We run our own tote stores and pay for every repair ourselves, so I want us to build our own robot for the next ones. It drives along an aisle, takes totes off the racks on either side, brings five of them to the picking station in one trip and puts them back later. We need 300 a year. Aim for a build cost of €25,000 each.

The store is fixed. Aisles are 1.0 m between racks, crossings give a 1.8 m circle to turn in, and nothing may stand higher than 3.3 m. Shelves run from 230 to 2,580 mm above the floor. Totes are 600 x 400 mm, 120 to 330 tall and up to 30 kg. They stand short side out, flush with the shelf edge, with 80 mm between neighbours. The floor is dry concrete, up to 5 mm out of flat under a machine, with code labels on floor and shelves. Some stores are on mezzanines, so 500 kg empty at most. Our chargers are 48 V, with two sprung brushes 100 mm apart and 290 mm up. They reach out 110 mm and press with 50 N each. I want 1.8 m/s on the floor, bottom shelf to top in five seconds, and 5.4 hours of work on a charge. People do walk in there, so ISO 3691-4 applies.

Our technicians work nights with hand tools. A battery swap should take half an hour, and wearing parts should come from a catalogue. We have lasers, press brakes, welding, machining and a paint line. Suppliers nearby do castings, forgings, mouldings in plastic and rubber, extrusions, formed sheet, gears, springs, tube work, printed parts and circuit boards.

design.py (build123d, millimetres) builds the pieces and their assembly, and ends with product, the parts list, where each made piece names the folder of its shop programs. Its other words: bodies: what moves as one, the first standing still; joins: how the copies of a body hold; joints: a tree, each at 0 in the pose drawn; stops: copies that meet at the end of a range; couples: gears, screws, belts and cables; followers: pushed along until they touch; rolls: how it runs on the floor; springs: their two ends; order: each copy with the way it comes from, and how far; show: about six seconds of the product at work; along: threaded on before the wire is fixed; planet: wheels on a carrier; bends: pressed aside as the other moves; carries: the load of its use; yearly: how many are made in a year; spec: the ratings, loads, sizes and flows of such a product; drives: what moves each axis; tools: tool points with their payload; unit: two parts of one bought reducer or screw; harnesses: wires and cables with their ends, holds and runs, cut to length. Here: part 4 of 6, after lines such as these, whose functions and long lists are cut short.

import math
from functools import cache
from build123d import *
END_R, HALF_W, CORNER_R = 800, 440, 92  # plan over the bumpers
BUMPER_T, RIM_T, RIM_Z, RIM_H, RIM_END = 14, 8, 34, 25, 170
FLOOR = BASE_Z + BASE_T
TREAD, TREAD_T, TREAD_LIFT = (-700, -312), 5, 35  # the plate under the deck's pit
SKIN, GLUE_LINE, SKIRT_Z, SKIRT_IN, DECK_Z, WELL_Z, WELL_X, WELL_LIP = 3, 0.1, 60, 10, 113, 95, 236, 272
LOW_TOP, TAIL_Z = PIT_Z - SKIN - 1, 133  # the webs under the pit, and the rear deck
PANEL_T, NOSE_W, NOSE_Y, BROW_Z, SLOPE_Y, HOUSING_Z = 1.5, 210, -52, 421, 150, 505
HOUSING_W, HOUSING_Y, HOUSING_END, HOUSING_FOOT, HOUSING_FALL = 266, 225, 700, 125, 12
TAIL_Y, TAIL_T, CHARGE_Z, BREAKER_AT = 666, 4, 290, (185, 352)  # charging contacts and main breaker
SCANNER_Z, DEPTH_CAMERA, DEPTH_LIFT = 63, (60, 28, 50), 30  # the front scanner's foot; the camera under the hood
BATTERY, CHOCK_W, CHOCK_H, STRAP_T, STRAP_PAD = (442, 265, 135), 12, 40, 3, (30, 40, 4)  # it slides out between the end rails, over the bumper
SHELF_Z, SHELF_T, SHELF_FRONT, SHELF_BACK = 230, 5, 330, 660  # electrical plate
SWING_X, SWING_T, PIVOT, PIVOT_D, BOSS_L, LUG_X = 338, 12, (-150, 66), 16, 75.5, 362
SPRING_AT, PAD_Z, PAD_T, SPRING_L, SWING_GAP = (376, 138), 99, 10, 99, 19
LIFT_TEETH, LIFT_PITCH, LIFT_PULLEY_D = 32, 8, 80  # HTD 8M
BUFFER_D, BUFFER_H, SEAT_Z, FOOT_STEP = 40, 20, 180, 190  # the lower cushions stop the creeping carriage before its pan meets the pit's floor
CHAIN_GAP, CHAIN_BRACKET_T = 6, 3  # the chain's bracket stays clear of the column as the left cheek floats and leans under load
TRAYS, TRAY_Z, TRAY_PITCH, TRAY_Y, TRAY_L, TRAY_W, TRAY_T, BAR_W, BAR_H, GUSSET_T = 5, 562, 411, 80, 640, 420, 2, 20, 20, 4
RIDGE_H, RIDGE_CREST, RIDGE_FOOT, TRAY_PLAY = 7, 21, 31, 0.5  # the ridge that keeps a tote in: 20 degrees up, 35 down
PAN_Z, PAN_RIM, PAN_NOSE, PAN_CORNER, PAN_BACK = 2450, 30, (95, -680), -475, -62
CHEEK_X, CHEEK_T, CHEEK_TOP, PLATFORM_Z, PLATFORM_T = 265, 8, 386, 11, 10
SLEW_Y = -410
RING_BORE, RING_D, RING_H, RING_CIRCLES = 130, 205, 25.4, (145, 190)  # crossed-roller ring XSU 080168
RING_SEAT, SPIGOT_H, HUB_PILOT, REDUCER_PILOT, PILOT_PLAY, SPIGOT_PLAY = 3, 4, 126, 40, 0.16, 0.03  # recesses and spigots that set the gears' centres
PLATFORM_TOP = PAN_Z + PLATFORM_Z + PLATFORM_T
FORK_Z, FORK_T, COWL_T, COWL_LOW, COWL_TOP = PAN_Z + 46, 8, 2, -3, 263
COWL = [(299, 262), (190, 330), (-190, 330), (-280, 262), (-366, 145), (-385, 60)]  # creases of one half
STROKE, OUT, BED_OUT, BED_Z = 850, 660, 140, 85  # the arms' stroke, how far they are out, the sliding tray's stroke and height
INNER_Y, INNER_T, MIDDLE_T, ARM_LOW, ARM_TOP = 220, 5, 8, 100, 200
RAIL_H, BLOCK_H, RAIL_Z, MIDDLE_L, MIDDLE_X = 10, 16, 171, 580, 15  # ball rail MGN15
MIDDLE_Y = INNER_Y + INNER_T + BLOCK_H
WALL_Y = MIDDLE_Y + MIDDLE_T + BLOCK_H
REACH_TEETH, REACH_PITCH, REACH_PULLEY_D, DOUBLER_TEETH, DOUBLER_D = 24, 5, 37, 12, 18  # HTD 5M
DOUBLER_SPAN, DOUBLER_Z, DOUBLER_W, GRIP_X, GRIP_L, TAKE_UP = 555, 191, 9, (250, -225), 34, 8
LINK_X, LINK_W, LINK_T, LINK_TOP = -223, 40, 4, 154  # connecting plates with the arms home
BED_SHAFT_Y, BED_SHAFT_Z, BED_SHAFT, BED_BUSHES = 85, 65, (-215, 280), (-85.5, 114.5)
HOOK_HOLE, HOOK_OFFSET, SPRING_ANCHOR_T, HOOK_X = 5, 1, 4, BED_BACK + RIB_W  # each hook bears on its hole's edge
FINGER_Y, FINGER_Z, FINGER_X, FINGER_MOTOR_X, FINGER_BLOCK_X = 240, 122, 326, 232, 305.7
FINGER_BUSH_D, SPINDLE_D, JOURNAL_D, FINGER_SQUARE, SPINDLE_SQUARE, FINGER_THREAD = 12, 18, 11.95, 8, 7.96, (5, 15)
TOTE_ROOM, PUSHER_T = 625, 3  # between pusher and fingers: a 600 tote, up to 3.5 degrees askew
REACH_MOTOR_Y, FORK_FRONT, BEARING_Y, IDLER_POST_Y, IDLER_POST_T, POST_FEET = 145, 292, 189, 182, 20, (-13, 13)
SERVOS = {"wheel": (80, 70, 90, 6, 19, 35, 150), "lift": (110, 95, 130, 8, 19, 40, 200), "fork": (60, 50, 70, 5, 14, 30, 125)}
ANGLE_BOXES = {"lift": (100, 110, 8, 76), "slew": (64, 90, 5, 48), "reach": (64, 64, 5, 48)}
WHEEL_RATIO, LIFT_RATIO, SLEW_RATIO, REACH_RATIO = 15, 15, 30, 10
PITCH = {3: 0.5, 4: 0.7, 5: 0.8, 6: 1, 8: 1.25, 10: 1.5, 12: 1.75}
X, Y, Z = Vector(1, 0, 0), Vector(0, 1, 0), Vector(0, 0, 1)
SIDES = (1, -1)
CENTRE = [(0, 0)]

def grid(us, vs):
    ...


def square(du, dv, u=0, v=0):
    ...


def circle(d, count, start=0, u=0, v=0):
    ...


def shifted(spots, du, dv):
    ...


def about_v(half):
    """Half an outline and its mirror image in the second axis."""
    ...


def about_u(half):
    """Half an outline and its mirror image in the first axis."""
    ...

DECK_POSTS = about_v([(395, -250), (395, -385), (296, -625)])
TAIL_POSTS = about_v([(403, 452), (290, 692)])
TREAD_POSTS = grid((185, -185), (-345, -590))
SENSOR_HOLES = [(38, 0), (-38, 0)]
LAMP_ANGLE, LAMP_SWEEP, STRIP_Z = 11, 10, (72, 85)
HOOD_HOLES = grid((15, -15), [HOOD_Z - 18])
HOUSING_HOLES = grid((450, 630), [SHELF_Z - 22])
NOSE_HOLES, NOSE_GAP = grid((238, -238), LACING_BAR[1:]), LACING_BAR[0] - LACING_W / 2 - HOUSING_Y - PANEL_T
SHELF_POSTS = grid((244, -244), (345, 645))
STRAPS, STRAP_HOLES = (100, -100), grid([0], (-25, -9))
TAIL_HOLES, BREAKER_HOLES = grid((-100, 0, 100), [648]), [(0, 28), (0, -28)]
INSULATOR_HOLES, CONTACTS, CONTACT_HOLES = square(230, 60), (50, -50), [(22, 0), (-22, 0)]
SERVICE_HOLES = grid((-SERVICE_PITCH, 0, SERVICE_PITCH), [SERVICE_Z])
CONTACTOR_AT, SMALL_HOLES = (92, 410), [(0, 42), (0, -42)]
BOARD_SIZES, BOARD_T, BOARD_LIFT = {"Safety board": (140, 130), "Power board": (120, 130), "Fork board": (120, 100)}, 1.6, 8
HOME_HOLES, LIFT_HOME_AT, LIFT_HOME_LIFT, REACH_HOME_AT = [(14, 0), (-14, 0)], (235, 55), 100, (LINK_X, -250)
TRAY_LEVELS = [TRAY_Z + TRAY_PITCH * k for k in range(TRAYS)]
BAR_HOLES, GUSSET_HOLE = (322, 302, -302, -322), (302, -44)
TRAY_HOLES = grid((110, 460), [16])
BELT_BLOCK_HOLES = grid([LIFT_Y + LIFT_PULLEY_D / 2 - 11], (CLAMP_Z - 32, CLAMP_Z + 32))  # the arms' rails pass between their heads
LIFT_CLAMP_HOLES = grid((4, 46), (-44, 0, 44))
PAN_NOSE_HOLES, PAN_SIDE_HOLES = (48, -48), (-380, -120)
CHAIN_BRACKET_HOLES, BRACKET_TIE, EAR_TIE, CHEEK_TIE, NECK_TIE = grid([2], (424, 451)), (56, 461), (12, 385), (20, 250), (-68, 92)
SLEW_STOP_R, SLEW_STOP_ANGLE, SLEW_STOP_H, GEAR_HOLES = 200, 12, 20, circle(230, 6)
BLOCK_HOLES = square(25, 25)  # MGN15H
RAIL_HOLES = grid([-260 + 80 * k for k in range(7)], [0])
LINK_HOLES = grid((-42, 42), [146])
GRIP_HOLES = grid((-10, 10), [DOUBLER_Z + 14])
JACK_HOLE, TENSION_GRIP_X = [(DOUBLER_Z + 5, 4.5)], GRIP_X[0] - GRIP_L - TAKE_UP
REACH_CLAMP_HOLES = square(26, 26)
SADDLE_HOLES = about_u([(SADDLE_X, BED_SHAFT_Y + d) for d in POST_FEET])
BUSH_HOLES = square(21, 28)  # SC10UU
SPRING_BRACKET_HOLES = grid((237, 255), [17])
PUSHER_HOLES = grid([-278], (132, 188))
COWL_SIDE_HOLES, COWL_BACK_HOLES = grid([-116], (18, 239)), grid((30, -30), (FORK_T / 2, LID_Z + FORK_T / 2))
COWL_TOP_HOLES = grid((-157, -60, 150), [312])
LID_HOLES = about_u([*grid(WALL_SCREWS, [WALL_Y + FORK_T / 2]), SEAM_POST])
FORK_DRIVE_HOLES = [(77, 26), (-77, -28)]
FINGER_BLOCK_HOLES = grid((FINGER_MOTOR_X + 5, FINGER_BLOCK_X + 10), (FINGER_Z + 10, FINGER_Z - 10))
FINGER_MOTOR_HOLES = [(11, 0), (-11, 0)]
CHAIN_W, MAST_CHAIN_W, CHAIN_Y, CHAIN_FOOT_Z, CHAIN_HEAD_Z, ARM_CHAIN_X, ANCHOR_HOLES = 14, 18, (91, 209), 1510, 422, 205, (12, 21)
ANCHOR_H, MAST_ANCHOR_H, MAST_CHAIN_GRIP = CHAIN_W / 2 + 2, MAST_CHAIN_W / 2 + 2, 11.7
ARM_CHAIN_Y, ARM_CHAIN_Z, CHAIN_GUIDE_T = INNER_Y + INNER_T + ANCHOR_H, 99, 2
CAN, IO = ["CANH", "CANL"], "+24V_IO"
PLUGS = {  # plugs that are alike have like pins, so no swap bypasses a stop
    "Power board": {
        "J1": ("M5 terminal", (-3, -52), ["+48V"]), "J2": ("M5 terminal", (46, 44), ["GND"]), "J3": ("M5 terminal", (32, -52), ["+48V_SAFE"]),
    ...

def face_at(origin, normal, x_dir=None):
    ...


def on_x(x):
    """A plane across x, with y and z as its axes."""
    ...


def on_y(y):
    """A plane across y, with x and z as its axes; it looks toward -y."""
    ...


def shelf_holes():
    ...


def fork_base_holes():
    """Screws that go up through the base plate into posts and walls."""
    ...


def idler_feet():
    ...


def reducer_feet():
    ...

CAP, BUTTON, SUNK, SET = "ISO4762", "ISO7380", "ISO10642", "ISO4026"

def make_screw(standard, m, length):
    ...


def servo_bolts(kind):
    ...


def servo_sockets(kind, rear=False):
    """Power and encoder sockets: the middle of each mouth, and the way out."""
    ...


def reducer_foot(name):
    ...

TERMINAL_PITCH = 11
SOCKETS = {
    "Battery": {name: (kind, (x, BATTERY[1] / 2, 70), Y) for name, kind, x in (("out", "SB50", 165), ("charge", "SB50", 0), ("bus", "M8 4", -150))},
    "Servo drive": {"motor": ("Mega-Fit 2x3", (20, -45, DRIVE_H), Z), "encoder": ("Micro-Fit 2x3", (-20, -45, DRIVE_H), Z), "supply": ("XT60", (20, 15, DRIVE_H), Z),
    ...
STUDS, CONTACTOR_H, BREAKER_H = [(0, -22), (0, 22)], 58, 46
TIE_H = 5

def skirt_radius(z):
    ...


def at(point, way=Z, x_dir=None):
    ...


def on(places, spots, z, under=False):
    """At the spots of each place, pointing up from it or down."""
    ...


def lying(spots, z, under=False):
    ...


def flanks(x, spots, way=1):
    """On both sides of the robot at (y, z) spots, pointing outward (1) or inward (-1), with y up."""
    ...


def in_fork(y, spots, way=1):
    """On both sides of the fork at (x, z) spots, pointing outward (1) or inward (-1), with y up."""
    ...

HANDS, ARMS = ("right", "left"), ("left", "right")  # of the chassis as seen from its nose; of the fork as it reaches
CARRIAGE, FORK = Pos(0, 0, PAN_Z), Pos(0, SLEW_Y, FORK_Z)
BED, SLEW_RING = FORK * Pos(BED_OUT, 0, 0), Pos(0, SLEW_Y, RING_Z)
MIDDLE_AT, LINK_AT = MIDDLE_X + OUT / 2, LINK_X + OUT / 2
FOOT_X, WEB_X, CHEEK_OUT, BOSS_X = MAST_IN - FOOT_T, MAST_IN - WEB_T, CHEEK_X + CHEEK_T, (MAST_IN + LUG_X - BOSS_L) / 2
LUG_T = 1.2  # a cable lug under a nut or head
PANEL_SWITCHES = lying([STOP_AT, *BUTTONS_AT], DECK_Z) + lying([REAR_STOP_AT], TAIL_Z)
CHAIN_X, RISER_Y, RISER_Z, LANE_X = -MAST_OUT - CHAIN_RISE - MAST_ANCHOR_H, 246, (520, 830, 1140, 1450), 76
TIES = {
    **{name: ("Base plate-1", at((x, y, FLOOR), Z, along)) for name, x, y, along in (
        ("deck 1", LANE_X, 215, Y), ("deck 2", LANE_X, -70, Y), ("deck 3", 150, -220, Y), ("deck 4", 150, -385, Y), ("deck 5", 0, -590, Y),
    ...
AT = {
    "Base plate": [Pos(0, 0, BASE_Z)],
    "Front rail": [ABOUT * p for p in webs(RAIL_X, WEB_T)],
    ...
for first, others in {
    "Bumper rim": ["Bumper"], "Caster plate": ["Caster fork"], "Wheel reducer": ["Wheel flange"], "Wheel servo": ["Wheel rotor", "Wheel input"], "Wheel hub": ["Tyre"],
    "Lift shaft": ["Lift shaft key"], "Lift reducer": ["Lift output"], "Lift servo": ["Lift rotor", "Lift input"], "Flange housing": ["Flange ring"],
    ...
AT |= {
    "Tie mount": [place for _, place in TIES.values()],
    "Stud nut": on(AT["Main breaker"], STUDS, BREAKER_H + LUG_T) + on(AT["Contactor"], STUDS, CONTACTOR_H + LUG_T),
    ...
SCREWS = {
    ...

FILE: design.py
    "Gusset screw": (CAP, 6, 14, [p * at((x, GUSSET_T, z), Y) for p in AT["Crossbar"] for x, z in about_v([GUSSET_HOLE])]),
    "Tray screw": (BUTTON, 4, 6, [p * q for p in AT["Buffer tray"] for q in flanks(TRAY_W / 2 - TRAY_T, TRAY_HOLES, -1)]),
    "Strap screw": (CAP, 6, 16, [p * at((x, STRAP_T, z), Y) for p in AT["Battery strap"] for x, z in STRAP_HOLES]),
    "Tail plate screw": (CAP, 5, 10, lying(TAIL_HOLES, SHELF_Z + TAIL_T)),
    "Breaker screw": (BUTTON, 4, 10, on(AT["Main breaker"], BREAKER_HOLES, -TAIL_T, True)),
    "Tread screw": (SUNK, 5, 12, on(AT["Tread plate"], TREAD_POSTS, TREAD_T)),
    "Nose screw": (BUTTON, 5, 8, on(AT["Nose spacer"], CENTRE, NOSE_GAP + PANEL_T)),
    "Shelf screw": (CAP, 6, 16, lying(SHELF_POSTS, SHELF_Z)),
    "Unit screw": (CAP, 4, 10, lying(shelf_holes(), SHELF_Z + 4)),
    "Board screw": (CAP, 3, 6, on(AT["Board spacer"], CENTRE, BOARD_LIFT + BOARD_T)),
    "Sensor screw": (CAP, 4, 10, on(AT["Scanner"] + AT["Floor camera"] + AT["Depth camera"], SENSOR_HOLES, 4) + on(AT["Brake resistor"], SMALL_HOLES, 4)
                     + on(AT["Lift home switch"], HOME_HOLES, 4)),
    "Insulator screw": (CAP, 6, 25, on(AT["Insulator washer"], CENTRE, 1.6)),
    "Contact screw": (CAP, 6, 25, on(AT["Contact washer"], CENTRE, 1.6)),
    "Terminal screw": (BUTTON, 6, 10, on(AT["Charge contact"], CENTRE, -LUG_T, True)),
    "Earth screw": (BUTTON, 6, 12, on(AT["Earth strap"], CENTRE, -3, True)),
    "Deck screw": (BUTTON, 5, 10, lying(DECK_POSTS, DECK_Z) + lying(TAIL_POSTS, TAIL_Z)),
    "Shroud screw": (BUTTON, 5, 10, on(AT["Tower spacer"], CENTRE, 90 + SKIN) + on(AT["Arch spacer"], CENTRE, 55 + SKIN)),
    "Housing screw": (BUTTON, 5, 8, flanks(HOUSING_W, HOUSING_HOLES)),
    "Hood screw": (BUTTON, 4, 8, on([on_y(NOSE_Y).location], HOOD_HOLES, -PANEL_T, True)),
    "Belt block screw": (BUTTON, 8, 20, flanks(CHEEK_X, shifted(BELT_BLOCK_HOLES, 0, PAN_Z), -1)),
    "Lift clamp screw": (SUNK, 4, 16, on(AT["Lift clamp plate"], LIFT_CLAMP_HOLES, 0, True)),
    "Chain bracket screw": (BUTTON, 5, 10, flanks(CHEEK_X - CHAIN_BRACKET_T, shifted(CHAIN_BRACKET_HOLES, 0, PAN_Z), -1)[2:]),
    "Chain foot screw": (BUTTON, 3, 16, on(AT["Mast chain foot"], [(-x, 0) for x in ANCHOR_HOLES], 2.5 - MAST_ANCHOR_H)),
    "Anchor screw": (BUTTON, 3, 6, on(AT["Arm chain foot"] + AT["Arm chain head"], [(-x, 0) for x in ANCHOR_HOLES], 2.5 - ANCHOR_H)
                     + on(AT["Mast chain head"], [(-x, 0) for x in ANCHOR_HOLES], 2.5 - MAST_ANCHOR_H)),
    "Pan screw": (BUTTON, 4, 8, [at((x, PAN_NOSE[1], PLATFORM_TOP - PLATFORM_T / 2), -Y) for x in PAN_NOSE_HOLES]
                  + flanks(CHEEK_OUT + PANEL_T, grid(PAN_SIDE_HOLES, [PLATFORM_TOP - PLATFORM_T / 2]))),
    "Platform screw": (CAP, 8, 20, on([SLEW_RING], circle(RING_CIRCLES[1], 12), RING_SEAT - PLATFORM_T, True)),
    "Gear screw": (CAP, 6, 25, on(AT["Slew gear"], GEAR_HOLES, -PLATFORM_T, True)),
    "Hub screw": (CAP, 8, 30, on([FORK], circle(RING_CIRCLES[0], 6, 30), FORK_T)),
    "Fork servo screw": (CAP, 5, 20, on(AT["Slew servo"] + AT["Reach servo"], servo_bolts("fork"), -10, True)),
    "Fork reducer screw": (BUTTON, 5, 16, on([FORK], reducer_feet(), 0, True)),
    "Pinion screw": (BUTTON, 6, 12, on(AT["Pinion washer"], CENTRE, 3)),
    "Fork base screw": (BUTTON, 5, 16, on([FORK], fork_base_holes() + idler_feet(), 0, True)),
    "Saddle screw": (SUNK, 5, 16, on([FORK], SADDLE_HOLES, 0, True)),
    "Reach pulley screw": (BUTTON, 4, 8, on(AT["Reach end washer"], CENTRE, 1)),
    "Fork unit screw": (CAP, 4, 10, on(AT["Fork drive"], FORK_DRIVE_HOLES, 4) + on(AT["Fork camera"], [p[::-1] for p in SENSOR_HOLES], 4)
                        + on(AT["Reach home switch"] + AT["Tote sensor"], HOME_HOLES, 4) + on(AT["Spring bracket"], SPRING_BRACKET_HOLES, FORK_T + SPRING_ANCHOR_T)),
    "Rail screw": (CAP, 3, 10, on([p for pair in zip(AT["Outer rail"], AT["Inner rail"]) for p in pair], RAIL_HOLES, 5.5)),
    "Wall block screw": (CAP, 3, 12, on(AT["Wall block"], BLOCK_HOLES, BLOCK_H + FORK_T)),
    "Arm block screw": (SUNK, 3, 8, on(AT["Arm block"], BLOCK_HOLES, BLOCK_H + INNER_T)),
    "Connecting plate screw": (BUTTON, 5, 12, in_fork(MIDDLE_Y + MIDDLE_T + LINK_T, shifted(LINK_HOLES, LINK_AT, 0))),
    "Reach clamp screw": (CAP, 4, 12, on(AT["Reach clamp"], REACH_CLAMP_HOLES, LINK_T + CHAIN_GUIDE_T)),
    "Wall grip screw": (CAP, 3, 25, on(AT["Wall grip"], GRIP_HOLES, -FORK_T, True)),
    "Tension grip screw": (CAP, 3, 16, on(AT["Tension grip"], GRIP_HOLES, 0, True)),
    "Jack screw": (CAP, 4, 50, [FORK * at((GRIP_X[0] + GRIP_L / 2, s * (WALL_Y - off), z), X) for s in SIDES for z, off in JACK_HOLE]),
    "Arm grip screw": (SUNK, 3, 20, on(AT["Arm grip"], GRIP_HOLES, -INNER_T, True)),
    "Finger motor screw": (CAP, 3, 14, on(AT["Motor block"], FINGER_MOTOR_HOLES, 10)),
    "Finger block screw": (SUNK, 4, 12, in_fork(INNER_Y, shifted(FINGER_BLOCK_HOLES, OUT, 0), -1)),
    "Spindle set screw": (SET, 4, 5, [p * at((7.5, 0, 7), X) for p in AT["Finger spindle"]]),
    "Finger screw": (BUTTON, FINGER_THREAD[0], 16, on(AT["Finger washer"], CENTRE, 2)),

    "Pusher screw": (BUTTON, 4, 8, in_fork(INNER_Y - PUSHER_T, shifted(PUSHER_HOLES, OUT, 0), -1)),
    "Bush screw": (CAP, 4, 25, on(AT["Linear bush"], BUSH_HOLES, -8, True)),
    "Guide shaft screw": (BUTTON, 5, 20, on(AT["Shaft post"], [(0, BED_SHAFT_Z)], 10)),
    "Lid screw": (SUNK, 5, 16, on(AT["Fork lid"], LID_HOLES, FORK_T)),
    "Cowl side screw": (BUTTON, 5, 10, in_fork(COWL[1][1], COWL_SIDE_HOLES)),
    "Cowl screw": (BUTTON, 4, 10, on([FORK], about_u(COWL_TOP_HOLES), COWL_TOP) + on([FORK * on_x(COWL[-1][0]).location], COWL_BACK_HOLES, 0, True)),
}
AT |= {name: screw[3] for name, screw in SCREWS.items()}


def placed(name, piece):
    return [place * piece for place in AT[name]]


def screws(name):
    return placed(name, make_screw(*SCREWS[name][:3]))


# ---------------------------------------------------------------- The product

S235, DC01, C45, STAINLESS = "mild steel S235", "steel DC01", "steel C45", "stainless steel 304"
AL5052, AL6061 = "aluminium 5052-H32", "aluminium 6061-T6"
BLUE, PALE, GREY, DARK, ZINC, BLACK = "#0d64b8 paint", "#d9dcdd paint", "#a9adaf paint", "#2b2d30 paint", "zinc steel", "blackened steel"
CASTER = "heavy-duty swivel caster 75 mm, 100 high, polyurethane, 300 kg"
WHEEL_MOTOR = "servo motor 48 V 750 W 2.4 Nm 3000 rpm, flange 80, with encoder and spring-applied brake"
WHEEL_BOX = f"planetary reducer {WHEEL_RATIO}:1, size 90, output flange in two sealed bearings with lip seal"
DRIVE_WHEEL = "drive wheel 200 x 50, cast iron with bonded polyurethane tread 93 Shore A, bore 32, six 6.6 holes on a 50 circle"
LIFT_MOTOR = "servo motor 48 V 1500 W 4.8 Nm 3000 rpm, flange 110, with multi-turn encoder, power-off brake and 10 mm2 leads"
LIFT_BOX = f"right-angle hypoid reducer {LIFT_RATIO}:1, hollow shaft 25"
SLEW_MOTOR = "servo motor 48 V 200 W 0.64 Nm 3000 rpm, flange 60, with absolute encoder and brake"
SLEW_BOX = f"right-angle planetary reducer {SLEW_RATIO}:1, keyed shaft 16"
REACH_MOTOR = "servo motor 48 V 400 W 1.27 Nm 3000 rpm, flange 60, with encoder and power-off brake 1.3 Nm"
REACH_BOX = f"right-angle hypoid reducer {REACH_RATIO}:1, hollow shaft 15 in two bearings, 1.2 kN radial"
FINGER_MOTOR = "planetary gear motor 28 mm 24 V 12 W 1.2 Nm 60 rpm with encoder and lead"
SLEW_BEARING = "sealed crossed-roller bearing XSU 080168, 130 x 205 x 25.4"
BALL_RAIL = "linear guide MGN15H, rail 580 with two blocks and wipers"
LIFT_CHAIN = "link energy chain 15 x 15 inside, radius 59, 1600 long, with two anchors"
PAD = "self-adhesive sponge rubber pad 30 x 40 x 6"
REACH_CHAIN = "band energy chain 11 x 11 inside, 610 long, with two anchors"
BEACON = "LED signal lamp with sounder 24 V 3 W, with lead"
SAFE_DRIVE = "CANopen, with two-channel SS1 and STO inputs, a brake output with its own supply"


def made(folder, material, finish, **more):
    return {"folder": folder, "material": material, "finish": finish, **more}


def bought(name, grams, finish, *threads, **more):
    return {"bought": name, "grams": grams, "finish": finish, "threads": sum(threads, []), **more}


def female(m, start, end, spots=CENTRE, plane=Plane.XY, pitch=None):
    return [{"male": False, "d": m, "pitch": pitch or PITCH[m], "from": plane.from_local_coords((u, v, start)), "to": plane.from_local_coords((u, v, end))} for u, v in spots]


def male(*sizes, **more):
    return [thread | {"male": True} for thread in female(*sizes, **more)]


def spacer(m, length):
    return bought(f"steel hexagon spacer M{m} x {length}, male and female", round(0.0062 * (m + 3) ** 2 * length), ZINC, male(m, 0, -6), female(m, length, max(length - 10, 1)))


def angle_threads(name, kind):
    _, face, m, pitch = ANGLE_BOXES[name]
    return female(m, 0, -2 * m, square(pitch, pitch), reducer_foot(name)) + female(SERVOS[kind][3], 0, 14, servo_bolts(kind), face_at((face, 0, 0), -X, Y))


def share(k, shares, *names):
    """The k-th of so many equal shares of each piece's copies."""
    return [f"{name}-{i + 1}" for name in names for i in range(len(AT[name])) if i * shares // len(AT[name]) == k]


def every(*names):
    return share(0, 1, *names)


def half(k, *names):
    return share(k, 2, *names)


def place_of(copy):
    name, _, number = copy.rpartition("-")
    return Plane(AT[name][int(number) - 1])


def joined(how, name, other):
    """Each copy of a piece with its copy of the other."""
    return [[copy, f"{other}-{i * len(AT[other]) // len(AT[name]) + 1}", how] for i, copy in enumerate(every(name))]


def mounts_on(*names):
    return [f"Tie mount-{n}" for n, (copy, _) in enumerate(TIES.values(), 1) if copy.rpartition("-")[0] in names]


def put(copies, way=Z, travel=150):
    return [{"put": copies, "from": way, "travel": travel}]


def in_turn(copies, way=Z, travel=150):
    return [step for copy in copies for step in put([copy], way, travel)]


def fit(copies, travel=60):
    """Each copy comes along its own z axis; from behind if the travel is negative."""
    ways = {}
    for copy in copies:
        ways.setdefault(tuple(round(v * math.copysign(1, travel), 4) + 0 for v in place_of(copy).z_dir), []).append(copy)
    return [step for way, some in ways.items() for step in put(some, way, abs(travel))]


def led(copies, *moves):
    return [{"put": copies, "path": moves}]


def wound(copies):  # open-ended belts are threaded round their pulleys; the reach belts are laid on with their idler posts slid back
    return [{"put": [copy], "in_place": "wound"} for copy in copies]


def bench(name, first, steps, *moves):
    """Built aside, then brought in by these moves, which are listed from its place outward."""
    return [{"group": name, "steps": [{"put": first}, *steps]}, *led(["@" + name], *moves)]


def hinge(name, body, copy, axis=None, **more):
    return {"name": name, "type": "hinge", "on": body, "moves": name, "at": place_of(copy).origin, "axis": axis or place_of(copy).z_dir, **more}


def slide(name, body, copy, axis, ends, **more):
    return hinge(name, body, copy, axis, type="slide", range=ends, **more)


def wheel_unit(k):
    out, mine = X * SIDES[k], lambda *names: half(k, *names)
    steps = [*put(mine("Swing boss"), out, 90), *put(mine("Spring pad"), out), *fit(mine("Inner pivot bush", "Outer pivot bush")),
             *put(mine("Wheel reducer", "Wheel flange", "Wheel input"), -out), *fit(mine("Wheel reducer screw")),
             *put(mine("Wheel servo", "Wheel rotor"), -out), *fit(mine("Wheel servo screw")),
             *put(mine("Wheel hub", "Tyre"), out, 60), *fit(mine("Wheel screw"))]
    return [*bench(f"{HANDS[k]} wheel unit", mine("Swing arm"), steps, Z * 400), *fit(mine("Pivot pin"), -120), *put(mine("Pivot clip"), Y * SIDES[k], 40)]


def arm_unit(k):
    out, mine = Y * SIDES[k], lambda *names: half(k, *names)
    motor = [*put(mine("Finger motor", "Finger motor shaft"), -X), *fit(mine("Finger motor screw")), *put(mine("Finger spindle"), X), *fit(mine("Spindle set screw")),
             *bench(f"{ARMS[k]} finger bearing", mine("Finger block"), fit(mine("Finger bush", "Finger stop pin")), X * 50)]
    inner = [*bench(f"{ARMS[k]} finger drive", mine("Motor block"), motor, out * 60), *fit(mine("Finger block screw")),
             *in_turn(mine("Finger", "Finger washer", "Finger screw"), X, 30), *fit(mounts_on(f"{ARMS[k].title()} inner arm"))]
    steps = [*put(mine("Outer rail"), out), *put(mine("Inner rail"), -out), *fit(mine("Rail screw")),
             *in_turn(mine("Wall block")[::-1], -X, 260), *in_turn(mine("Arm block"), X, 280),
             *fit(mine("Doubler pulley")), *fit(mine("Doubler axle")), *wound(mine("Doubler belt")),
             *put(mine("Connecting plate"), out), *fit(mine("Connecting plate screw")),
             *bench(f"{ARMS[k]} inner stage", [f"{ARMS[k].title()} inner arm-1"], inner, out * -80), *fit(mine("Arm block screw")),
             *bench(f"{ARMS[k]} wall", mine("Fork wall"), fit(mine("Reach stop")), out * 60), *fit(mine("Wall block screw")),
             *in_turn(mine("Wall grip", "Wall grip plate", "Tension grip", "Tension grip plate", "Arm grip", "Arm grip plate")),
             *fit(mine("Wall grip screw", "Tension grip screw", "Jack screw", "Arm grip screw"))]
    return [*bench(f"{ARMS[k]} arm", mine("Middle arm"), steps, out * 160), *led(mine("Reach clamp"), Z * -3, out * 160),
            *led([f"{ARMS[k].title()} chain guide-1"], Z * 20, out * -50, Z * 160), *fit(mine("Reach clamp screw"), 220)]


def bed_guide(k):
    rear, front = half(k, "Linear bush")
    steps = [*in_turn([front], X, 220), *in_turn([rear], -X, 320), *put(half(k, "Tray buffer"), X, 40), *fit(half(k, "Shaft post")), *fit(half(k, "Guide shaft screw"))]
    return bench(f"{ARMS[k]} bed guide", half(k, "Guide shaft"), steps, Z * -100)


WALL_FEET = [c for c in every("Fork base screw") if abs(place_of(c).origin.Y - SLEW_Y) > WALL_Y]
BED_FEET = [c for c in every("Fork base screw") if abs(place_of(c).origin.Y - SLEW_Y) < REACH_MOTOR_Y]
FOOT_SCREWS, HEAD_SCREWS, BRACKET_SCREWS = (every("Anchor screw")[k:k + 4] for k in (0, 4, 8))
CARRIAGE_FRAME = ("Carriage platform", "Carriage cheek", "Buffer pad", "Chain bracket")
MAST_FEET = ("Right mast foot", "Left mast foot")
UPRIGHTS = ("Front rib", "Cross rib", "Front rail", "End rail", "Spine", *MAST_FEET, "Pivot web", "Pivot lug", "Caster bridge", "Shelf post", "Battery chock", "Rim stay")

FRAME_STEPS = [
    {"put": ["Base plate-1"]}, *in_turn(every(*UPRIGHTS, "Cushion seat", "Lacing bar", "Camera plate", "Scanner plate"), Z, 400),
    *put(["Bumper rim-1"], -Y, 650), *put(["Bumper rim-2"], Y, 650),
    *fit(mounts_on("Base plate", "Front rail", "End rail", "Lacing bar"), 20),
]
WHEEL_STEPS = [
    *(step for k in range(4) for step in put(share(k, 4, "Caster plate", "Caster fork", "Caster wheel"), -Z)), *fit(every("Caster screw"), 130),
    *wheel_unit(0), *wheel_unit(1), *(step for k in (0, 1) for step in put(half(k, "Droop stop"), X * SIDES[k])),
    *(step for name in ("Spring rod", "Wheel spring", "Bump stop", "Spring cap", "Preload nut") for step in put(every(name), Z, 220)),
]
LIFT_STEPS = bench("lift drive", ["Lift shaft-1"], [
    *put(every("Lift shaft key")), *put(every("Lift reducer", "Lift output", "Lift input"), X, 400), *put(every("Lift servo", "Lift rotor")),
    *fit(every("Lift servo screw")), *(step for k in (0, 1) for step in fit(half(k, "Flange housing", "Flange ring"), -100)), *fit(every("Flange set screw")),
    *put(every("Lift pulley key")), *fit(every("Lift pulley")), *fit(every("Lift end washer")), *fit(every("Lift pulley screw")),
], Z * 400) + fit(every("Lift reducer screw")) + fit(every("Flange washer")) + fit(every("Flange screw"))
MAST_STEPS = [
    *fit(every("Mast dowel")), *led(["Right column-1"], X * 50, Z * 500), *led(["Left column-1"], X * -50, Z * 500), *fit(every("Mast screw"), 100),
    *fit(every("Guideway")), *fit(every("Guideway screw")), *fit(mounts_on("Right column", "Left column"), 20),
]
ELECTRIC_STEPS = [
    *fit(every("Side pad")), *put(every("Electrical plate"), Z, 200), *fit(every("Shelf screw")),
    *fit(every("Board spacer")[:8]), *put(every("Safety board", "Power board")), *fit(every("Board screw")[:8]),
    *put(every("Servo drive", "Lift drive", "Computer", "Converter", "Contactor")), *fit(every("Unit screw")),
    *bench("tail panel", ["Tail plate-1"], [
        *bench("charging plate", ["Contact insulator-1"], [*fit(every("Charge contact")), *fit(every("Contact washer")), *fit(every("Contact screw", "Terminal screw"))], Y * 150),
        *fit(every("Insulator washer", "Main breaker", "Power switch", "Release key", "Service socket")),
        *fit(every("Insulator screw", "Breaker screw") + every("Panel nut")[len(PANEL_SWITCHES):])], Z * 100), *fit(every("Tail plate screw")),
    *put(every("Battery"), Y, 550),
    *(step for k in (0, 1) for step in bench(f"{HANDS[k]} battery clamp", half(k, "Battery strap"), put(half(k, "Strap pad"), -Y, 80), Y * 180, Z * 300)),
    *led(every("Strap screw"), Y * 160, Z * 320),
    *put(every("Lower cushion", "Lift home spacer", "Depth camera spacer", "Rear scanner spacer", "Floor camera", "Brake resistor", "Deck spacer", "Tail spacer", "Tread spacer"), Z, 40),
    *put(every("Scanner", "Depth camera", "Lift home switch")), *fit(every("Sensor screw", "Nose spacer"), 30), *put(every("Earth strap"), -Z, 30), *fit(every("Earth screw")),
    *fit(every("Stud nut") + mounts_on("Servo drive")),
]
CARRIAGE_STEPS = [
    *bench("carriage frame", ["Carriage platform-1"], [
        *(step for k in (0, 1) for step in put(half(k, "Carriage cheek"), X * SIDES[k])), *put(every("Buffer pad"), -Z),
        *fit(every("Guide roller", "Floating roller")), *fit(every("Roller nut")),
        *(step for k in (0, 1) for step in put(half(k, "Belt block"), X * SIDES[k])), *fit(every("Belt block screw")),
        *put(every("Chain bracket"), X), *fit(every("Chain bracket screw")), *fit(every("Slew stop")),
        *fit(every("Slew gear")), *fit(every("Gear screw")),  # its screws are tightened once the slew ring has centred it
        *fit(mounts_on(*CARRIAGE_FRAME), 20)], Z * 500),
    *(step for k in (0, 1) for step in bench(f"{HANDS[k]} tensioner", half(k, "Idler plate"), [
        *fit(half(k, "Idler pin")), *fit(half(k, "Idler pin screw")), *fit(half(k, "Lift idler")), *put(half(k, "Idler clip"), Y * -SIDES[k], 60)], Z * 150)),
    *fit(every("Idler washer")), *fit(every("Idler plate screw")), *wound(every("Lift belt")),
    *(step for k in (0, 1) for step in put(half(k, "Lift clamp plate"), X * -SIDES[k], 100)), *fit(every("Lift clamp screw")),
    *bench("mast head", ["Top beam-1"], fit(every("Upper cushion")), Z * 100), *fit(every("Beam screw", "Tension screw")),
    *fit(every("Duct spacer", "Tower spacer", "Arch spacer", "Beacon bracket")),
    *(step for k in (0, 1) for step in fit(half(k, "Beacon", "Beacon lens"))), *fit(every("Beacon screw")),
    *put(every("Mast chain", "Mast chain foot", "Mast chain head"), -X), *fit(every("Chain foot screw") + BRACKET_SCREWS),
]
FORK_STEPS = bench("fork head", ["Fork base-1"], [
    *bench("slew drive", every("Slew reducer", "Slew output", "Slew input"), put(every("Slew servo", "Slew rotor"), X) + fit(half(0, "Fork servo screw")), Z * 100),
    *bench("reach drive", ["Reach shaft-1"], [
        *put(every("Reach shaft key"), X), *put(every("Reach reducer", "Reach output", "Reach input"), Y), *put(every("Reach servo", "Reach rotor"), X),
        *fit(half(1, "Fork servo screw")),
        *bench("shaft bearing", every("Bearing post"), fit(every("Reach bearing outer", "Reach bearing inner")), Y * -60),
        *put(every("Reach pulley key"), X, 40), *fit(every("Reach pulley")), *fit(every("Reach end washer")), *fit(every("Reach pulley screw"))], Z * 100),
    *put(every("Idler post", "Shaft saddle")), *fit(every("Fork reducer screw", "Saddle screw") + [c for c in every("Fork base screw") if c not in WALL_FEET + BED_FEET]),
    *fit(every("Reach idler")), *fit(every("Reach idler axle")), *wound(every("Reach belt")),
    *in_turn(every("Slew pinion", "Pinion washer", "Pinion screw", "Slew dog", "Slew hub"), -Z, 60),
    *put(every("Slew outer ring", "Slew inner ring"), -Z, 80), *fit(every("Hub screw"), 120),
    *fit(every("Board spacer")[8:] + every("Home switch spacer", "Tote sensor spacer", "Fork camera spacer") + mounts_on("Fork base")),
    *put(every("Fork board", "Fork drive", "Fork camera", "Reach home switch", "Tote sensor", "Spring bracket")),
    *fit(every("Arm chain foot")), *fit(every("Board screw")[8:] + every("Fork unit screw") + FOOT_SCREWS),
    *arm_unit(0), *arm_unit(1), *put(every("Seam post"), Z, 300), *fit(WALL_FEET),
    *fit(every("Arm chain head")), *fit(HEAD_SCREWS), *({"put": [copy], "in_place": "threaded"} for copy in every("Arm chain")),
    *bench("tote bed", ["Sliding tray-1"], [
        *put(every("Tray bearer", "Tray rib"), -Z), *put(every("Spring lug"), -Z), *bed_guide(0), *bed_guide(1), *fit(every("Bush screw"))], Z * 280), *fit(BED_FEET),
    *put(every("Tray spring"), X, 420),
    *put(every("Pusher")), *fit(every("Pusher screw")), *put(every("Fork lid")), *fit(every("Lid screw")), *put(every("Cowl back"), -X, 300),
    *(step for k in (0, 1) for step in bench(f"{ARMS[k]} cowl side", [f"{ARMS[k].title()} cowl-1"], fit(half(k, "Cowl recess"), -120), Y * SIDES[k] * 120)),
    *fit(every("Cowl side screw", "Cowl screw")),
], Z * 500) + fit(every("Platform screw")) + put(every("Carriage pan"), -Z, 60) + fit(every("Pan screw"))
COVER_STEPS = [
    *put(["Bumper-1"], -Y, 650), *put(["Bumper-2"], Y, 650), *put(every("Tread plate")), *fit(every("Tread screw")),
    *bench("front deck", ["Deck cover-1"], [*put(["Stop button-1", *every("Push button")]), *fit(every("Panel nut")[:3]), *put(every("Lamp strip"), -Y, 30)], Z * 300),
    *bench("rear deck", ["Rear cover-1"], [*put(["Stop button-2", *every("Aerial")]), *fit(["Panel nut-4", *every("Aerial nut")])], Z * 300),
    *fit(every("Deck screw")[:len(DECK_POSTS)]), *fit(every("Deck screw")[len(DECK_POSTS):]),
    *bench("housing nose", ["Housing front-1"], [
        *put(every("Housing cheek"), -Z, 400), *put(every("Housing shoulder"), Y),
        *bench("hood", ["Sensor hood-1"], led(every("Hood nut"), Y * -10, Z * -110), Y * -60), *fit(every("Hood screw"))], Z * 420),
    *fit(every("Nose screw")),
    *(step for k in (0, 1) for step in bench(f"{HANDS[k]} foot cover", [f"{HANDS[k].title()} shroud-1"],
                                             put(half(k, "Shroud front panel", "Shroud rear panel"), X * -SIDES[k]), X * SIDES[k] * 180)),
    *(step for k in (0, 1) for step in put(half(k, "Cable duct"), X * SIDES[k])), *fit(every("Shroud screw", "Duct screw")),
    *(step for k in range(TRAYS) for step in bench(f"tray {k + 1}", share(k, TRAYS, "Crossbar"), [
        *put(share(k, TRAYS, "Crossbar gusset"), -Z), *put(share(k, TRAYS, "Tray bracket")), *put(share(k, TRAYS, "Buffer tray")),
        *fit(share(k, TRAYS, "Tray screw"))], Y * 750)), *fit(every("Crossbar screw", "Gusset screw")),
    *bench("service cover", ["Housing shell-1"], put(every("Housing back"), Y), Z * 28, Y * 600), *fit(every("Housing screw")),
]

BODIES = {
    "chassis": [],
    **{f"{hand} swing": half(k, "Swing arm", "Swing boss", "Spring pad", "Inner pivot bush", "Outer pivot bush", "Wheel reducer", "Wheel reducer screw", "Wheel servo",
                             "Wheel servo screw") for k, hand in enumerate(HANDS)},
    **{f"{hand} wheel": half(k, "Wheel flange", "Wheel hub", "Tyre", "Wheel screw") for k, hand in enumerate(HANDS)},
    **{f"{hand} wheel rotor": half(k, "Wheel rotor", "Wheel input") for k, hand in enumerate(HANDS)},
    **{f"caster swivel {k + 1}": share(k, 4, "Caster fork") for k in range(4)},
    **{f"caster wheel {k + 1}": share(k, 4, "Caster wheel") for k in range(4)},
    "lift shaft": every("Lift shaft", "Lift shaft key", "Lift pulley key", "Lift output", "Flange ring", "Flange set screw", "Lift pulley", "Lift end washer", "Lift pulley screw"),
    "lift rotor": every("Lift rotor", "Lift input"),
    **{f"{hand} lift idler": half(k, "Lift idler") for k, hand in enumerate(HANDS)},
    "lift": every(*CARRIAGE_FRAME, "Carriage pan", "Pan screw", "Guide roller", "Floating roller", "Roller nut", "Belt block", "Belt block screw", "Lift clamp plate",
                  "Lift clamp screw", "Chain bracket screw", "Slew stop", "Slew outer ring", "Platform screw", "Slew gear", "Gear screw", "Mast chain head") + BRACKET_SCREWS + mounts_on(*CARRIAGE_FRAME),
    "slew": every("Fork base", "Slew inner ring", "Slew hub", "Hub screw", "Slew dog", "Slew reducer", "Slew servo", "Reach reducer", "Reach servo", "Fork servo screw",
                  "Fork reducer screw", "Fork base screw", "Bearing post", "Reach bearing outer", "Idler post", "Reach idler axle", "Reach belt", "Fork board", "Fork drive",
                  "Fork camera", "Fork camera spacer", "Home switch spacer", "Reach home switch", "Fork unit screw", "Fork wall", "Reach stop", "Wall block", "Wall block screw", "Wall grip",
                  "Wall grip plate", "Wall grip screw", "Tension grip", "Tension grip plate", "Tension grip screw", "Jack screw", "Tote sensor", "Tote sensor spacer",
                  "Guide shaft", "Tray buffer", "Tray spring", "Spring bracket", "Shaft post", "Shaft saddle", "Saddle screw", "Guide shaft screw", "Seam post", "Fork lid", "Lid screw", "Cowl back",
                  "Left cowl", "Right cowl", "Cowl recess", "Cowl side screw", "Cowl screw", "Arm chain foot")
    + FOOT_SCREWS + share(2, 3, "Board spacer", "Board screw") + mounts_on("Fork base"),
    "slew pinion": every("Slew output", "Slew pinion", "Pinion washer", "Pinion screw"),
    "slew rotor": every("Slew rotor", "Slew input"),
    "reach shaft": every("Reach shaft", "Reach shaft key", "Reach pulley key", "Reach output", "Reach bearing inner", "Reach pulley", "Reach end washer", "Reach pulley screw"),
    "reach rotor": every("Reach rotor", "Reach input"),
    **{f"{arm} reach idler": half(k, "Reach idler") for k, arm in enumerate(ARMS)},
    **{f"{arm} middle arm": half(k, "Middle arm", "Outer rail", "Inner rail", "Rail screw", "Connecting plate", "Connecting plate screw", "Reach clamp", "Reach clamp screw",
                                 "Doubler axle", "Doubler belt", "Arm chain") + [f"{arm.title()} chain guide-1"] for k, arm in enumerate(ARMS)},
    **{f"doubler {k + 1}": share(k, 4, "Doubler pulley") for k in range(4)},
    "inner arms": every("Left inner arm", "Right inner arm", "Pusher", "Pusher screw", "Arm block", "Arm block screw", "Arm grip", "Arm grip plate", "Arm grip screw",
                        "Motor block", "Finger motor", "Finger motor screw", "Finger block", "Finger bush", "Finger stop pin", "Finger block screw", "Arm chain head")
    + HEAD_SCREWS + mounts_on("Left inner arm", "Right inner arm"),
    **{f"{arm} finger": half(k, "Finger spindle", "Finger motor shaft", "Spindle set screw", "Finger", "Finger washer", "Finger screw") for k, arm in enumerate(ARMS)},
    "sliding tray": every("Sliding tray", "Tray rib", "Spring lug", "Tray bearer", "Linear bush", "Bush screw"),
}
STAGE = [-OUT / 2, (STROKE - OUT) / 2]
SWING = round(math.degrees(SWING_GAP / (SPRING_AT[1] + 13 - PIVOT[0])), 1)
LIFT_TURN, REACH_TURN, DOUBLER_TURN = 360 / (LIFT_TEETH * LIFT_PITCH), 360 / (REACH_TEETH * REACH_PITCH), 360 / (DOUBLER_TEETH * REACH_PITCH)  # degrees a mm
TOP_TRAY = TRAY_LEVELS[-1] + RIDGE_H + 2 - FORK_Z - BED_Z
STOWED = (TRAY_Y + RIDGE_FOOT + 3 - SLEW_Y - FINGER_X + TOTE_ROOM - OUT) / 2  # the pusher has put a tote behind a tray's ridge
SLEW_FREE = 560 - FORK_Z - BED_Z  # with the sliding tray 560 above the floor, the cowl clears the housing


# ---------------------------------------------------------------- Wiring
# +48V        battery, 48 V 42 Ah, behind the 50 A main breaker: to the contactor, and through 7.5 A to the converter and to 220 ohm that precharge the drives
# +48V_SAFE   behind the contactor, fused on the power board: wheel drives 18 A (20 A fuses), lift drive 35 A (40 A), fork drive 6 A (7.5 A); 50 A at once at most
# +24V        converter, 7.5 A: computer (2.5 A fuse); safety board and the drives' logic (2.5 A); +24V_FORK for the fork board (3 A); +24V_IO for lamps, switches
#             and channel A (1 A); +24V_SCAN for the scanners and channel B (1 A).  +3V3: a regulator on the safety board and on the fork board, 0.5 A
# +24V_SAFE   behind both delayed relays: contactor coil, wheel and lift brakes (2.5 A); +24V_SAFE2, on the fork board behind STO_A and STO_B: its two brakes and the fingers
# Wheel and lift motors, brakes and encoders: the two Servo drives and the Lift drive, by each one's motor and encoder cable; the lift's chopper feeds the brake resistor.
# Slew and reach motors, brakes and encoders: Fork drive, likewise, fed by the Mast loom and the Fork drive feed.
# Finger motors and encoders, fork camera: Fork board, by the Fork loom. Home switches and tote sensor: the nearest board, by their leads.
# Scanners: OSSDs and field inputs on the safety board, ranges to the computer, as the floor and depth cameras' data, by the Sensor cables and Rear cables. No fan.
# Each stop channel is both stop buttons, both safety edges and the release key (Deck loom, Tail loom), in series with a force-guided latch that only the reset button sets.
# Behind the latch, one OSSD of each scanner gates the channel's RUN line, which comes back by itself once the field is clear; the controller sounds the beacons and waits 2 s.
# When RUN falls, every drive ramps to rest and closes its brake under torque (SS1). 2.5 s later two more guided relays open the STO inputs, cut the brakes' supply
# and drop the contactor; they pull in again only if both and the contactor have dropped. At each start the controller drops one channel at a time, reads both back
# and tries each brake against its motor. STO_A and STO_B reach the fork in the screened cable, which carries no supply.
# From 1.8 m/s the laden robot stops in 2.0 m (0.2 s, then 1 m/s2) on a floor of friction 0.28 or more. The scanner that faces the way of travel guards 2.5 m,
# and 0.3 m while both wheel drives report less than 0.3 m/s that way. Only then do TURN (the turning circle) and DOCK (the bumper's outline) select their fields.
# On the spot the ends swing at 0.3 m/s at most, as the shrouds shade part of the flanks. The charger's sprung brushes reach 110 over the tail deck to the contacts.
# The lift creeps at 0.2 m/s over its last 100 mm, and a quick stop follows if it passes its home switch any faster. Down there the cowl stands in the front
# scanner's plane: the wheels are braked and TURN is selected, whose field leaves out the deck.
# Held to one side, the release key opens both channels and frees the wheels' brakes; to the other, the arms' brake; never the lift's. The service socket feeds it if the battery is flat.
# The power switch wakes the battery's management board, which also switches the charging contacts.

def end_on(copy, by, point, way, **more):
    """A cable's end on a copy, given in the piece's own coordinates."""
    place = place_of(copy)
    return {"on": copy, "by": by, "at": place.from_local_coords(tuple(point)), "out": place.from_local_coords(tuple(way)) - place.origin, **more}


def socket(copy, name):
    kind, mouth, way = SOCKETS[copy.rpartition("-")[0]][name]
    if kind.startswith("terminals"):
        return end_on(copy, "ferrule", mouth, way, row=X, pitch=TERMINAL_PITCH)
    return end_on(copy, kind, mouth, way, row=place_of(copy).y_dir if way.X else place_of(copy).x_dir, keyed="numbered flag and length")


def plug(board, ref, **more):
    return {"board": f"{board} board-1", "ref": ref, "keyed": "numbered flag and length", **more}


def terminal(ref, way=-Y):
    return plug("Power", ref, by="ring M5", out=way)


def lead(copy, point, way):
    return end_on(copy, "lead", point, way)


def stud(copy, k, way, lift=0):
    return end_on(copy, "ring M6", (*STUDS[k], lift + (CONTACTOR_H if copy == "Contactor-1" else BREAKER_H)), way, row=place_of(copy).z_dir)


def ties(d, *names):
    """Ties round a bundle of this diameter on these mounts."""
    copies = {name: f"Tie mount-{list(TIES).index(name) + 1}" for name in names}
    return {name: {"tie": copy, "at": place_of(copy).from_local_coords((0, 0, TIE_H + d / 2)), "along": place_of(copy).x_dir} for name, copy in copies.items()}


def anchors(name, chain, n):
    """The two anchors of an energy chain, which grip the bundle."""
    return {f"{name} {end}": {"by": (copy := f"{chain} {end}-{n}"), "at": place_of(copy).origin, "along": place_of(copy).x_dir} for end in ("foot", "head")}


def in_chain(name, r, foot, head, *bend):
    return {"via": [f"{name} foot", round(foot + head + math.pi * r), *bend, f"{name} head"], "chain": True}


def colour(net):
    return {"GND": "black", "CANH": "yellow", "CANL": "green", "PE": "green-yellow", "U": "brown", "V": "black", "W": "grey"}.get(net, "red" if net[0] == "+" else "blue")


def wires(nets, start, end, size, amps, first=1):
    """Wires from the pins of one end, counted from first, to those of another."""
    return [[net, f"{start}.{k + first}", f"{end}.{k + 1}", f"{size} {colour(net)}", 0.05 if net in (*CAN, "+3V3") else amps] for k, net in enumerate(nets) if net]


def branch(board, ref, first, count, end, size="AWG24", amps=0.2):
    return wires(PLUGS[f"{board} board"][ref][2][first - 1:first - 1 + count], "a", end, size, amps, first)


def cable(kind, d, cores):
    """These wires as the cores of one jacketed cable; in a hybrid cable each keeps its own size."""
    (start, _), (end, _) = (pin.split(".") for pin in cores[0][1:3])
    return [{"kind": kind, "d": d, "from": start, "to": end,
             "cores": [[net, a.split(".")[1], b.split(".")[1], wire if "hybrid" in kind else colour(net), amps] for net, a, b, wire, amps in cores]}]


def sensor_cable(cores, kind="PVC"):
    return cable(f"{len(cores)}x0.14 {kind} cable", {2: 3.5, 3: 3.5, 4: 3.9, 6: 4.5, 7: 4.7, 16: 6.4}[len(cores)], cores)


def bus_cable(cores):
    size, d = {4: (0.25, 4.8), 9: (0.14, 5.4), 12: (0.14, 5.8)}[len(cores)]
    return cable(f"{len(cores) + len(cores) % 2}x{size} twisted-pair PVC cable", d, cores)


def scanner_cable(ref):
    return sensor_cable(wires(PLUGS["Safety board"][ref][2], "safe", "scanner", "AWG26", 0.2))


def motor_cores(size, amps, others):
    return wires(MOTOR_NETS[:3], "a", "b", size, amps) + wires(["", "", "", *MOTOR_NETS[3:]], "a", "b", others, 0.8)


def run(*via, cover=None):
    """Dressed along its points, or free if it is given lengths."""
    return {"via": via, "dressed": not any(isinstance(step, int) for step in via)} | ({"cover": cover} if cover else {})


def link(name, after, a, b, via, holds=None, cover=None, **carries):
    """A harness from one plug to another."""
    return {"name": name, "after": after, "ends": {"a": a, "b": b}, "holds": holds or {}, "runs": [run("a", *via, "b", cover=cover)], **carries}


def servo_plug(copy, kind, k):
    return end_on(copy, ({"wheel": "M23", "lift": "lead", "fork": "M12 power"}[kind], "M12 8")[k], *servo_sockets(kind, copy == "Reach servo-1")[k])


def aboard(x, y, z):
    """A point of the fork."""
    return (x, y + SLEW_Y, z + FORK_Z)


MOTOR_NETS, ENCODER_NETS = ["U", "V", "W", "PE", "BRAKE1", "BRAKE2"], ["+5V", "GND", "DATA1", "DATA2", "CLOCK1", "CLOCK2"]
ENCODER_CABLE = cable("6x0.14 screened cable", 5, wires(ENCODER_NETS, "a", "b", "AWG26", 0.1))
DECK_NETS = PLUGS["Safety board"]["J9"][2]
SERVICE_ENDS = {"power": ("Power switch-1", 9, 2), "key": ("Release key-1", 11, 8), "service": ("Service socket-1", 19, 2)}  # copy, first pin, pins
FORK_LINES = [("+48V_FORK", "power.1", "fork.1", "1 mm2", 6), ("GND", "power.2", "fork.2", "1 mm2", 6), ("+24V_FORK", "a.1", "fork.7", "0.75 mm2", 2.2),
              ("GND", "a.2", "fork.8", "0.75 mm2", 2.2), ("FREE_ARMS", "a.8", "fork.12", "0.34 mm2", 0.4)]
FORK_SIGNALS = [("CANH", "4", "4"), ("CANL", "11", "10"), ("STO_A", "3", "3"), ("RUN_A", "10", "9"), ("STO_B", "5", "5"), ("GND", "9", "11")]
BOARDS_DONE, SHELF_DONE, MAST_DONE, FORK_UNITS_DONE = "Board screw-1", "Earth screw-1", "Beacon screw-1", "Fork unit screw-1"
DRIVE_NAMES, DRIVES = ("Right wheel", "Left wheel", "Lift"), every("Servo drive", "Lift drive")
SWITCH_BACK, EDGE_SOCKET, (POST_X, POST_Y) = (0, 0, -36), (0, BUMPER_T + RIM_T - END_R, RIM_H / 2), SHELF_POSTS[3]
SWITCH_SIDE, SCANNER_LEAD = (0, 11, -28), (30, 12, 22)

POWER_WIRING = [
    {"name": "Battery cable", "after": SHELF_DONE,
     "ends": {"a": socket("Battery-1", "out"), "breaker": stud("Main breaker-1", 1, X), "minus": terminal("J2", Y)}, "holds": {"y": {"at": (165, 678, 200), "along": Z}},
     "runs": [run("a", (165, 665, 152), "y"), run("y", (195, 672, 255), (207, 622, 298), "breaker"), run("y", (146, 672, 248), "minus")],
     "wires": [["+BATTERY", "a.2", "breaker.1", "16 mm2 red", 50], ["GND", "a.1", "minus.1", "16 mm2 black", 50]]},
    link("Breaker cable", SHELF_DONE, stud("Main breaker-1", 0, X), stud("Contactor-1", 1, X, 0.6), [(163, 612, 295), (156, 500, 295), (135, 436, 294)],
         wires=wires(["+48V"], "a", "b", "16 mm2", 50)),
    link("Live cable", SHELF_DONE, stud("Contactor-1", 1, Y), terminal("J1"), [], wires=wires(["+48V"], "a", "b", "16 mm2", 4.5)),
    link("Switched cable", SHELF_DONE, stud("Contactor-1", 0, (X * 2 + Y).normalized()), terminal("J3"), [(129, 406, 288), (130, 445, 256), (126, 478, 248)],
         wires=wires(["+48V_SAFE"], "a", "b", "16 mm2", 50)),
    {"name": "Charging cable", "after": "Strap screw-1", "holds": {"y": {"at": (0, 640, 150), "along": Y}},
     "ends": {"a": socket("Battery-1", "charge"), **{end: end_on(f"Terminal screw-{n}", "ring M6", (0, 0, -LUG_T), -Y, row=-Y) for n, end in enumerate(("plus", "minus"), 1)}},
     "runs": [run("a", "y"), *(run("y", (x / 2, 676, 160), (x, 680, 225), end) for end, x in zip(("plus", "minus"), CONTACTS))],
     "wires": [["+CHARGE", "a.2", "plus.1", "6 mm2 red", 28], ["GND", "a.1", "minus.1", "6 mm2 black", 28]]},
    *(link(f"{DRIVE_NAMES[k]} supply", SHELF_DONE, plug("Power", f"J{k + 4}"), socket(DRIVES[k], "supply"), via, cover="twisted",
           wires=branch("Power", f"J{k + 4}", 1, 2, "b", "AWG12 silicone", 18))
      for k, via in enumerate(([(110, 600, 322), (200, 436, 322)], [(75, 600, 385), (-158, 434, 385)]))),
    {"name": "Lift supply", "after": SHELF_DONE, "holds": {"y": {"at": (56, 468, 300), "along": Z}},
     "ends": {"a": socket("Lift drive-1", "supply"), "plus": terminal("J6"), "minus": terminal("J9")},
     "runs": [run("a", (17, 415, 340), (54, 465, 340), "y"), run("y", (62, 474, 256), "plus"), run("y", (52, 474, 256), "minus")],
     "wires": [["+48V_LIFT", "a.2", "plus.1", "10 mm2 flex red", 35], ["GND", "a.1", "minus.1", "10 mm2 flex black", 35]]},
    link("Converter supply", SHELF_DONE, plug("Power", "J8"), socket("Converter-1", "in"), [(110, 535, 338), (207, 521, 338)],
         cables=cable("2x0.75 PVC cable", 5, branch("Power", "J8", 1, 2, "b", amps=4.2))),
    link("24 V supply", SHELF_DONE, plug("Safety", "J1"), socket("Converter-1", "out"), [(12, 603, 345), (206, 576, 345)], cover="twisted",
         wires=branch("Safety", "J1", 1, 4, "b", "AWG18", 3.8)),
    link("Resistor leads", SHELF_DONE, socket("Lift drive-1", "resistor"), lead("Brake resistor-1", (30, -20, 14), X),
         [(-40, 385, 358), (-115, 292, 362), "resistor", (-150, 280, 70)], ties(6, "resistor"),
         cables=cable("2x1 PTFE cable", 5, wires(["+BUS", "CHOPPER"], "a", "b", "1 mm2", 4))),
]
MOTOR_WIRING = [
    *(harness for k, s in enumerate(SIDES) for harness in (
        link(f"{DRIVE_NAMES[k]} motor cable", SHELF_DONE, socket(f"Servo drive-{k + 1}", "motor"), servo_plug(f"Wheel servo-{k + 1}", "wheel", 0),
             [130, f"{HANDS[k]} motor", 375, (s * 170, 130, 340), (s * 140, 20, 300)], ties(11, f"{HANDS[k]} motor"),
             cables=cable("6x3.3 hybrid robot cable", 11, motor_cores("3.3 mm2", 16, "1.5 mm2"))),
        link(f"{DRIVE_NAMES[k]} encoder cable", SHELF_DONE, socket(f"Servo drive-{k + 1}", "encoder"), servo_plug(f"Wheel servo-{k + 1}", "wheel", 1),
             [135, f"{HANDS[k]} encoder", 370, (s * 140, 130, 315), (s * 110, 20, 265)], ties(5, f"{HANDS[k]} encoder"), cables=ENCODER_CABLE))),
    link("Lift motor cable", SHELF_DONE, socket("Lift drive-1", "motor"), servo_plug("Lift servo-1", "lift", 0), [], cover="braid",
         wires=motor_cores("10 mm2 flex", 32, "1.5 mm2 flex")),
    link("Lift encoder cable", SHELF_DONE, socket("Lift drive-1", "encoder"), servo_plug("Lift servo-1", "lift", 1), [], cables=ENCODER_CABLE),
    *(link(f"{axis} {what} cable", FORK_UNITS_DONE, socket("Fork drive-1", f"{axis.lower()} {what}"), servo_plug(f"{axis} servo-1", "fork", k), [length],
           cables=ENCODER_CABLE if k else cable("6x1 hybrid screened cable", 8.1, motor_cores("1 mm2", 5 if axis == "Slew" else 7.5, "0.5 mm2")))
      for axis, lengths in (("Slew", (174, 185)), ("Reach", (85, 95))) for k, (what, length) in enumerate(zip(("motor", "encoder"), lengths))),
]
CONTROL_WIRING = [
    *(link(f"{DRIVE_NAMES[k]} bus", SHELF_DONE, plug("Safety", f"J{k + 3}"), socket(DRIVES[k], "bus"), via, cables=bus_cable(branch("Safety", f"J{k + 3}", 1, 12, "b", amps=0.8)))
      for k, via in enumerate(([(-15, 515, 362), (161, 462, 362)], [(-79, 515, 335), (-201, 462, 335)], [(-41, 516, 325), (-21, 457, 325)]))),
    link("Computer bus", SHELF_DONE, plug("Safety", "J2"), socket("Computer-1", "supply"), [(-105, 567, 330), (-143, 565, 330)],
         cables=bus_cable(branch("Safety", "J2", 1, 4, "b", amps=1.4))),
    link("Battery bus", SHELF_DONE, plug("Safety", "J6", after=BOARDS_DONE), socket("Battery-1", "bus"), [(-99, 622, 282), (-142, 658, 276), (-150, 672, 225), (-150, 668, 152)],
         cables=sensor_cable(branch("Safety", "J6", 1, 4, "b", amps=0.05))),

    link("Coil lead", SHELF_DONE, plug("Safety", "J8"), lead("Contactor-1", (-14, 35, 44), Y), [(3, 516, 300), (76, 492, 290)],
         cables=bus_cable(branch("Safety", "J8", 1, 4, "b"))),
    link("Lift home lead", SHELF_DONE, plug("Safety", "J12"), lead("Lift home switch-1", (0, -6, 12), -Y),
         [(-56, 512, 350), (115, 294, 352), "home 0", (128, 275, 55), "home 1", "home 2", (140, 75, 55), (200, 58, 150), (232, 22, 180), (235, 20, SEAT_Z + LIFT_HOME_LIFT + 11)],
         ties(4, "home 0", "home 1", "home 2"), cables=sensor_cable(branch("Safety", "J12", 1, 3, "b", amps=0.02))),
    {"name": "Sensor cables", "after": SHELF_DONE, "holds": ties(12, "eyes 0", "eyes 1", "eyes 2") | ties(11, *(f"eyes {n}" for n in range(3, 7))),
     "ends": {"a": socket("Computer-1", "front"), "b": socket("Computer-1", "floor"), "c": socket("Computer-1", "depth"), "safe": plug("Safety", "J13"),
              "scanner": lead("Scanner-1", SCANNER_LEAD, X), "camera": socket("Floor camera-1", "data"), "depth": lead("Depth camera-1", (0, DEPTH_CAMERA[1] / 2, 6), Y)},
     "runs": [run("a", (-145, 495, 402), (-80, 310, 402), "eyes 0"), run("b", (-170, 495, 412), (-86, 310, 412), "eyes 0"),
              run("c", (-194, 495, 420), (-92, 312, 420), "eyes 0"), run("safe", (-108, 530, 396), (-76, 310, 394), "eyes 0"),
              run("eyes 0", (-LANE_X, 278, 60), "eyes 1", "eyes 2"), run("eyes 2", (-LANE_X, 70, 62), (-70, 45, 235), (-30, 18, 273), "camera"), run("eyes 2", "eyes 3"),
              run("eyes 2", (-74, 40, 64), (-57, 8, 70), (-4, -42, 76), "depth"),
              run("eyes 3", "eyes 4", (-150, -300, 66), "eyes 5", "eyes 6", (-145, -645, 52), (-230, -660, 66), (-275, -642, 82), "scanner")],
     "cables": [*({"kind": "Cat5e cable", "d": 5, "from": a, "to": b, "amps": 0.2} for a, b in (("a", "scanner"), ("b", "camera"), ("c", "depth"))), *scanner_cable("J13")]},
    {"name": "Rear cables", "after": SHELF_DONE,
     "holds": ties(3, "aerial") | {"radio": {"tie": "Shelf post-4", "at": (POST_X + 13, POST_Y, 155), "along": Z}, "y": {"at": (-175, 680, 300), "along": Z}},
     "ends": {"a": socket("Computer-1", "rear"), "safe": plug("Safety", "J14", after=BOARDS_DONE), "scanner": lead("Scanner-2", SCANNER_LEAD, X),
              **{f"port {n}": socket("Computer-1", f"aerial {n}") for n in (1, 2)}, **{f"aerial {n}": end_on(f"Aerial-{n}", "SMA", (0, 0, -14), -Z) for n in (1, 2)}},
     "runs": [run("scanner", (-90, 722, 100), (-215, 668, 100), "radio", (-222, 672, 212), (-180, 680, 262), "y"), run("y", (-185, 648, 350), "a"),
              run("y", (-162, 645, 335), "port 1"), run("y", (-205, 645, 335), "port 2"), run("y", (-168, 674, 350), (-112, 610, 345), "safe"),
              run("aerial 1", 140, "aerial"), run("aerial", (50, 680, 50), (-190, 660, 56), (-218, 650, 105), "radio"), run("aerial 2", (-160, 722, 62), (-212, 672, 88), "radio")],
     "cables": [{"kind": "Cat5e cable", "d": 5, "from": "a", "to": "scanner", "amps": 0.2}, *scanner_cable("J14"),
                *({"kind": "coax", "d": 2.8, "from": f"port {n}", "to": f"aerial {n}"} for n in (1, 2))]},
    {"name": "Deck loom", "after": SHELF_DONE, "holds": ties(7, *(f"deck {n}" for n in range(5)), "buttons") | ties(12, "deck 5") | ties(4, "deck right"),
     "ends": {"a": plug("Safety", "J9"), "split": {"by": "strip", "at": (0, -560, FLOOR + TIE_H + 6), "along": -Y},
              "edge": end_on("Bumper-1", "M8 4", EDGE_SOCKET, Y, keyed="numbered flag", after="Bumper-1"),
              **{end: end_on(copy, "ferrule", SWITCH_BACK, -Z, row=X, pitch=4) for end, copy in (
                  ("stop", "Stop button-1"), ("reset", "Push button-1"), ("pause", "Push button-2"))},
              **{f"lamp {n}": end_on(f"Lamp strip-{n}", "JST PH 2", (0, -skirt_radius(sum(STRIP_Z) / 2), sum(STRIP_Z) / 2), Y, keyed="numbered flag") for n in (1, 2)}},
     "runs": [run("a", 540, (-38, 612, 370), (72, 302, 374), "deck 0", 340, (LANE_X, 278, 58), "deck 1", 285, "deck 2", 173, "deck 3",
                  170, (150, -300, 64), "deck 4", 242, "split"), run("split", "deck 5"),
              run("deck 5", (20, -640, 48), "deck right", (230, -648, 62), (351, -642, 44), "stop"),
              run("deck 5", (-30, -625, 55), (-222, -630, 64), (-243, -610, 64), "buttons"),
              run("buttons", (-248, -410, 54), (-341, -395, 44), "reset"), run("buttons", (-248, -360, 54), (-337, -345, 44), "pause"),
              run("deck 5", (0, -640, 48), (20, -675, 47), (0, -715, 47), "edge"),
              *(run("deck 5", (s * 30, -670, 54), (s * 150, -700, 62), f"lamp {n}") for n, s in enumerate(SIDES, 1))],
     "cables": sum((sensor_cable(wires(DECK_NETS[first - 1:][:count], "split", end, "AWG26", 0.2, first)) for first, count, end in (
         (1, 4, "stop"), (5, 2, "reset"), (7, 2, "pause"), (9, 2, "lamp 1"), (11, 2, "lamp 2"), (13, 4, "edge"))),
         sensor_cable(branch("Safety", "J9", 1, 16, "split")))},
    {"name": "Tail loom", "after": SHELF_DONE, "holds": ties(4, "rear stop", "tail 2")
     | {"tail 1": {"tie": "Shelf post-4", "at": (POST_X, POST_Y + 12, 140), "along": Z}, "panel": {"at": (-58, 636, 302), "along": X}},
     "ends": {"a": plug("Safety", "J10"), "edge": end_on("Bumper-2", "M8 4", EDGE_SOCKET, Y, keyed="numbered flag", after="Bumper-2"),
              "stop": end_on("Stop button-2", "ferrule", SWITCH_BACK, -Z, row=X, pitch=4),
              **{end: end_on(copy, "ferrule", SWITCH_SIDE, Y, row=X, pitch=2.8) for end, (copy, _, _) in SERVICE_ENDS.items()}},
     "runs": [run("a", (-76, 623, 304), (-135, 650, 294), (-232, 672, 245), (-244, 670, 200), "tail 1"),
              run("tail 1", (-252, 660, 104), (-262, 636, 94), (-243, 604, 92), "rear stop"), run("rear stop", (-248, 470, 80), (-351, 460, 62), "stop"),
              run("tail 1", (-240, 666, 92), (-215, 672, 84), (-180, 696, 50), "tail 2", (-10, 700, 47), "edge"),
              run("a", (-73, 624, 296), "panel"), *(run("panel", (x, 642, 304), end) for end, (x, _) in zip(SERVICE_ENDS, SERVICE_HOLES))],
     "wires": [wire for end, (_, *pins) in SERVICE_ENDS.items() for wire in branch("Safety", "J10", *pins, end, "AWG22", 1)],
     "cables": sensor_cable(branch("Safety", "J10", 1, 4, "stop")) + sensor_cable(branch("Safety", "J10", 5, 4, "edge"))},
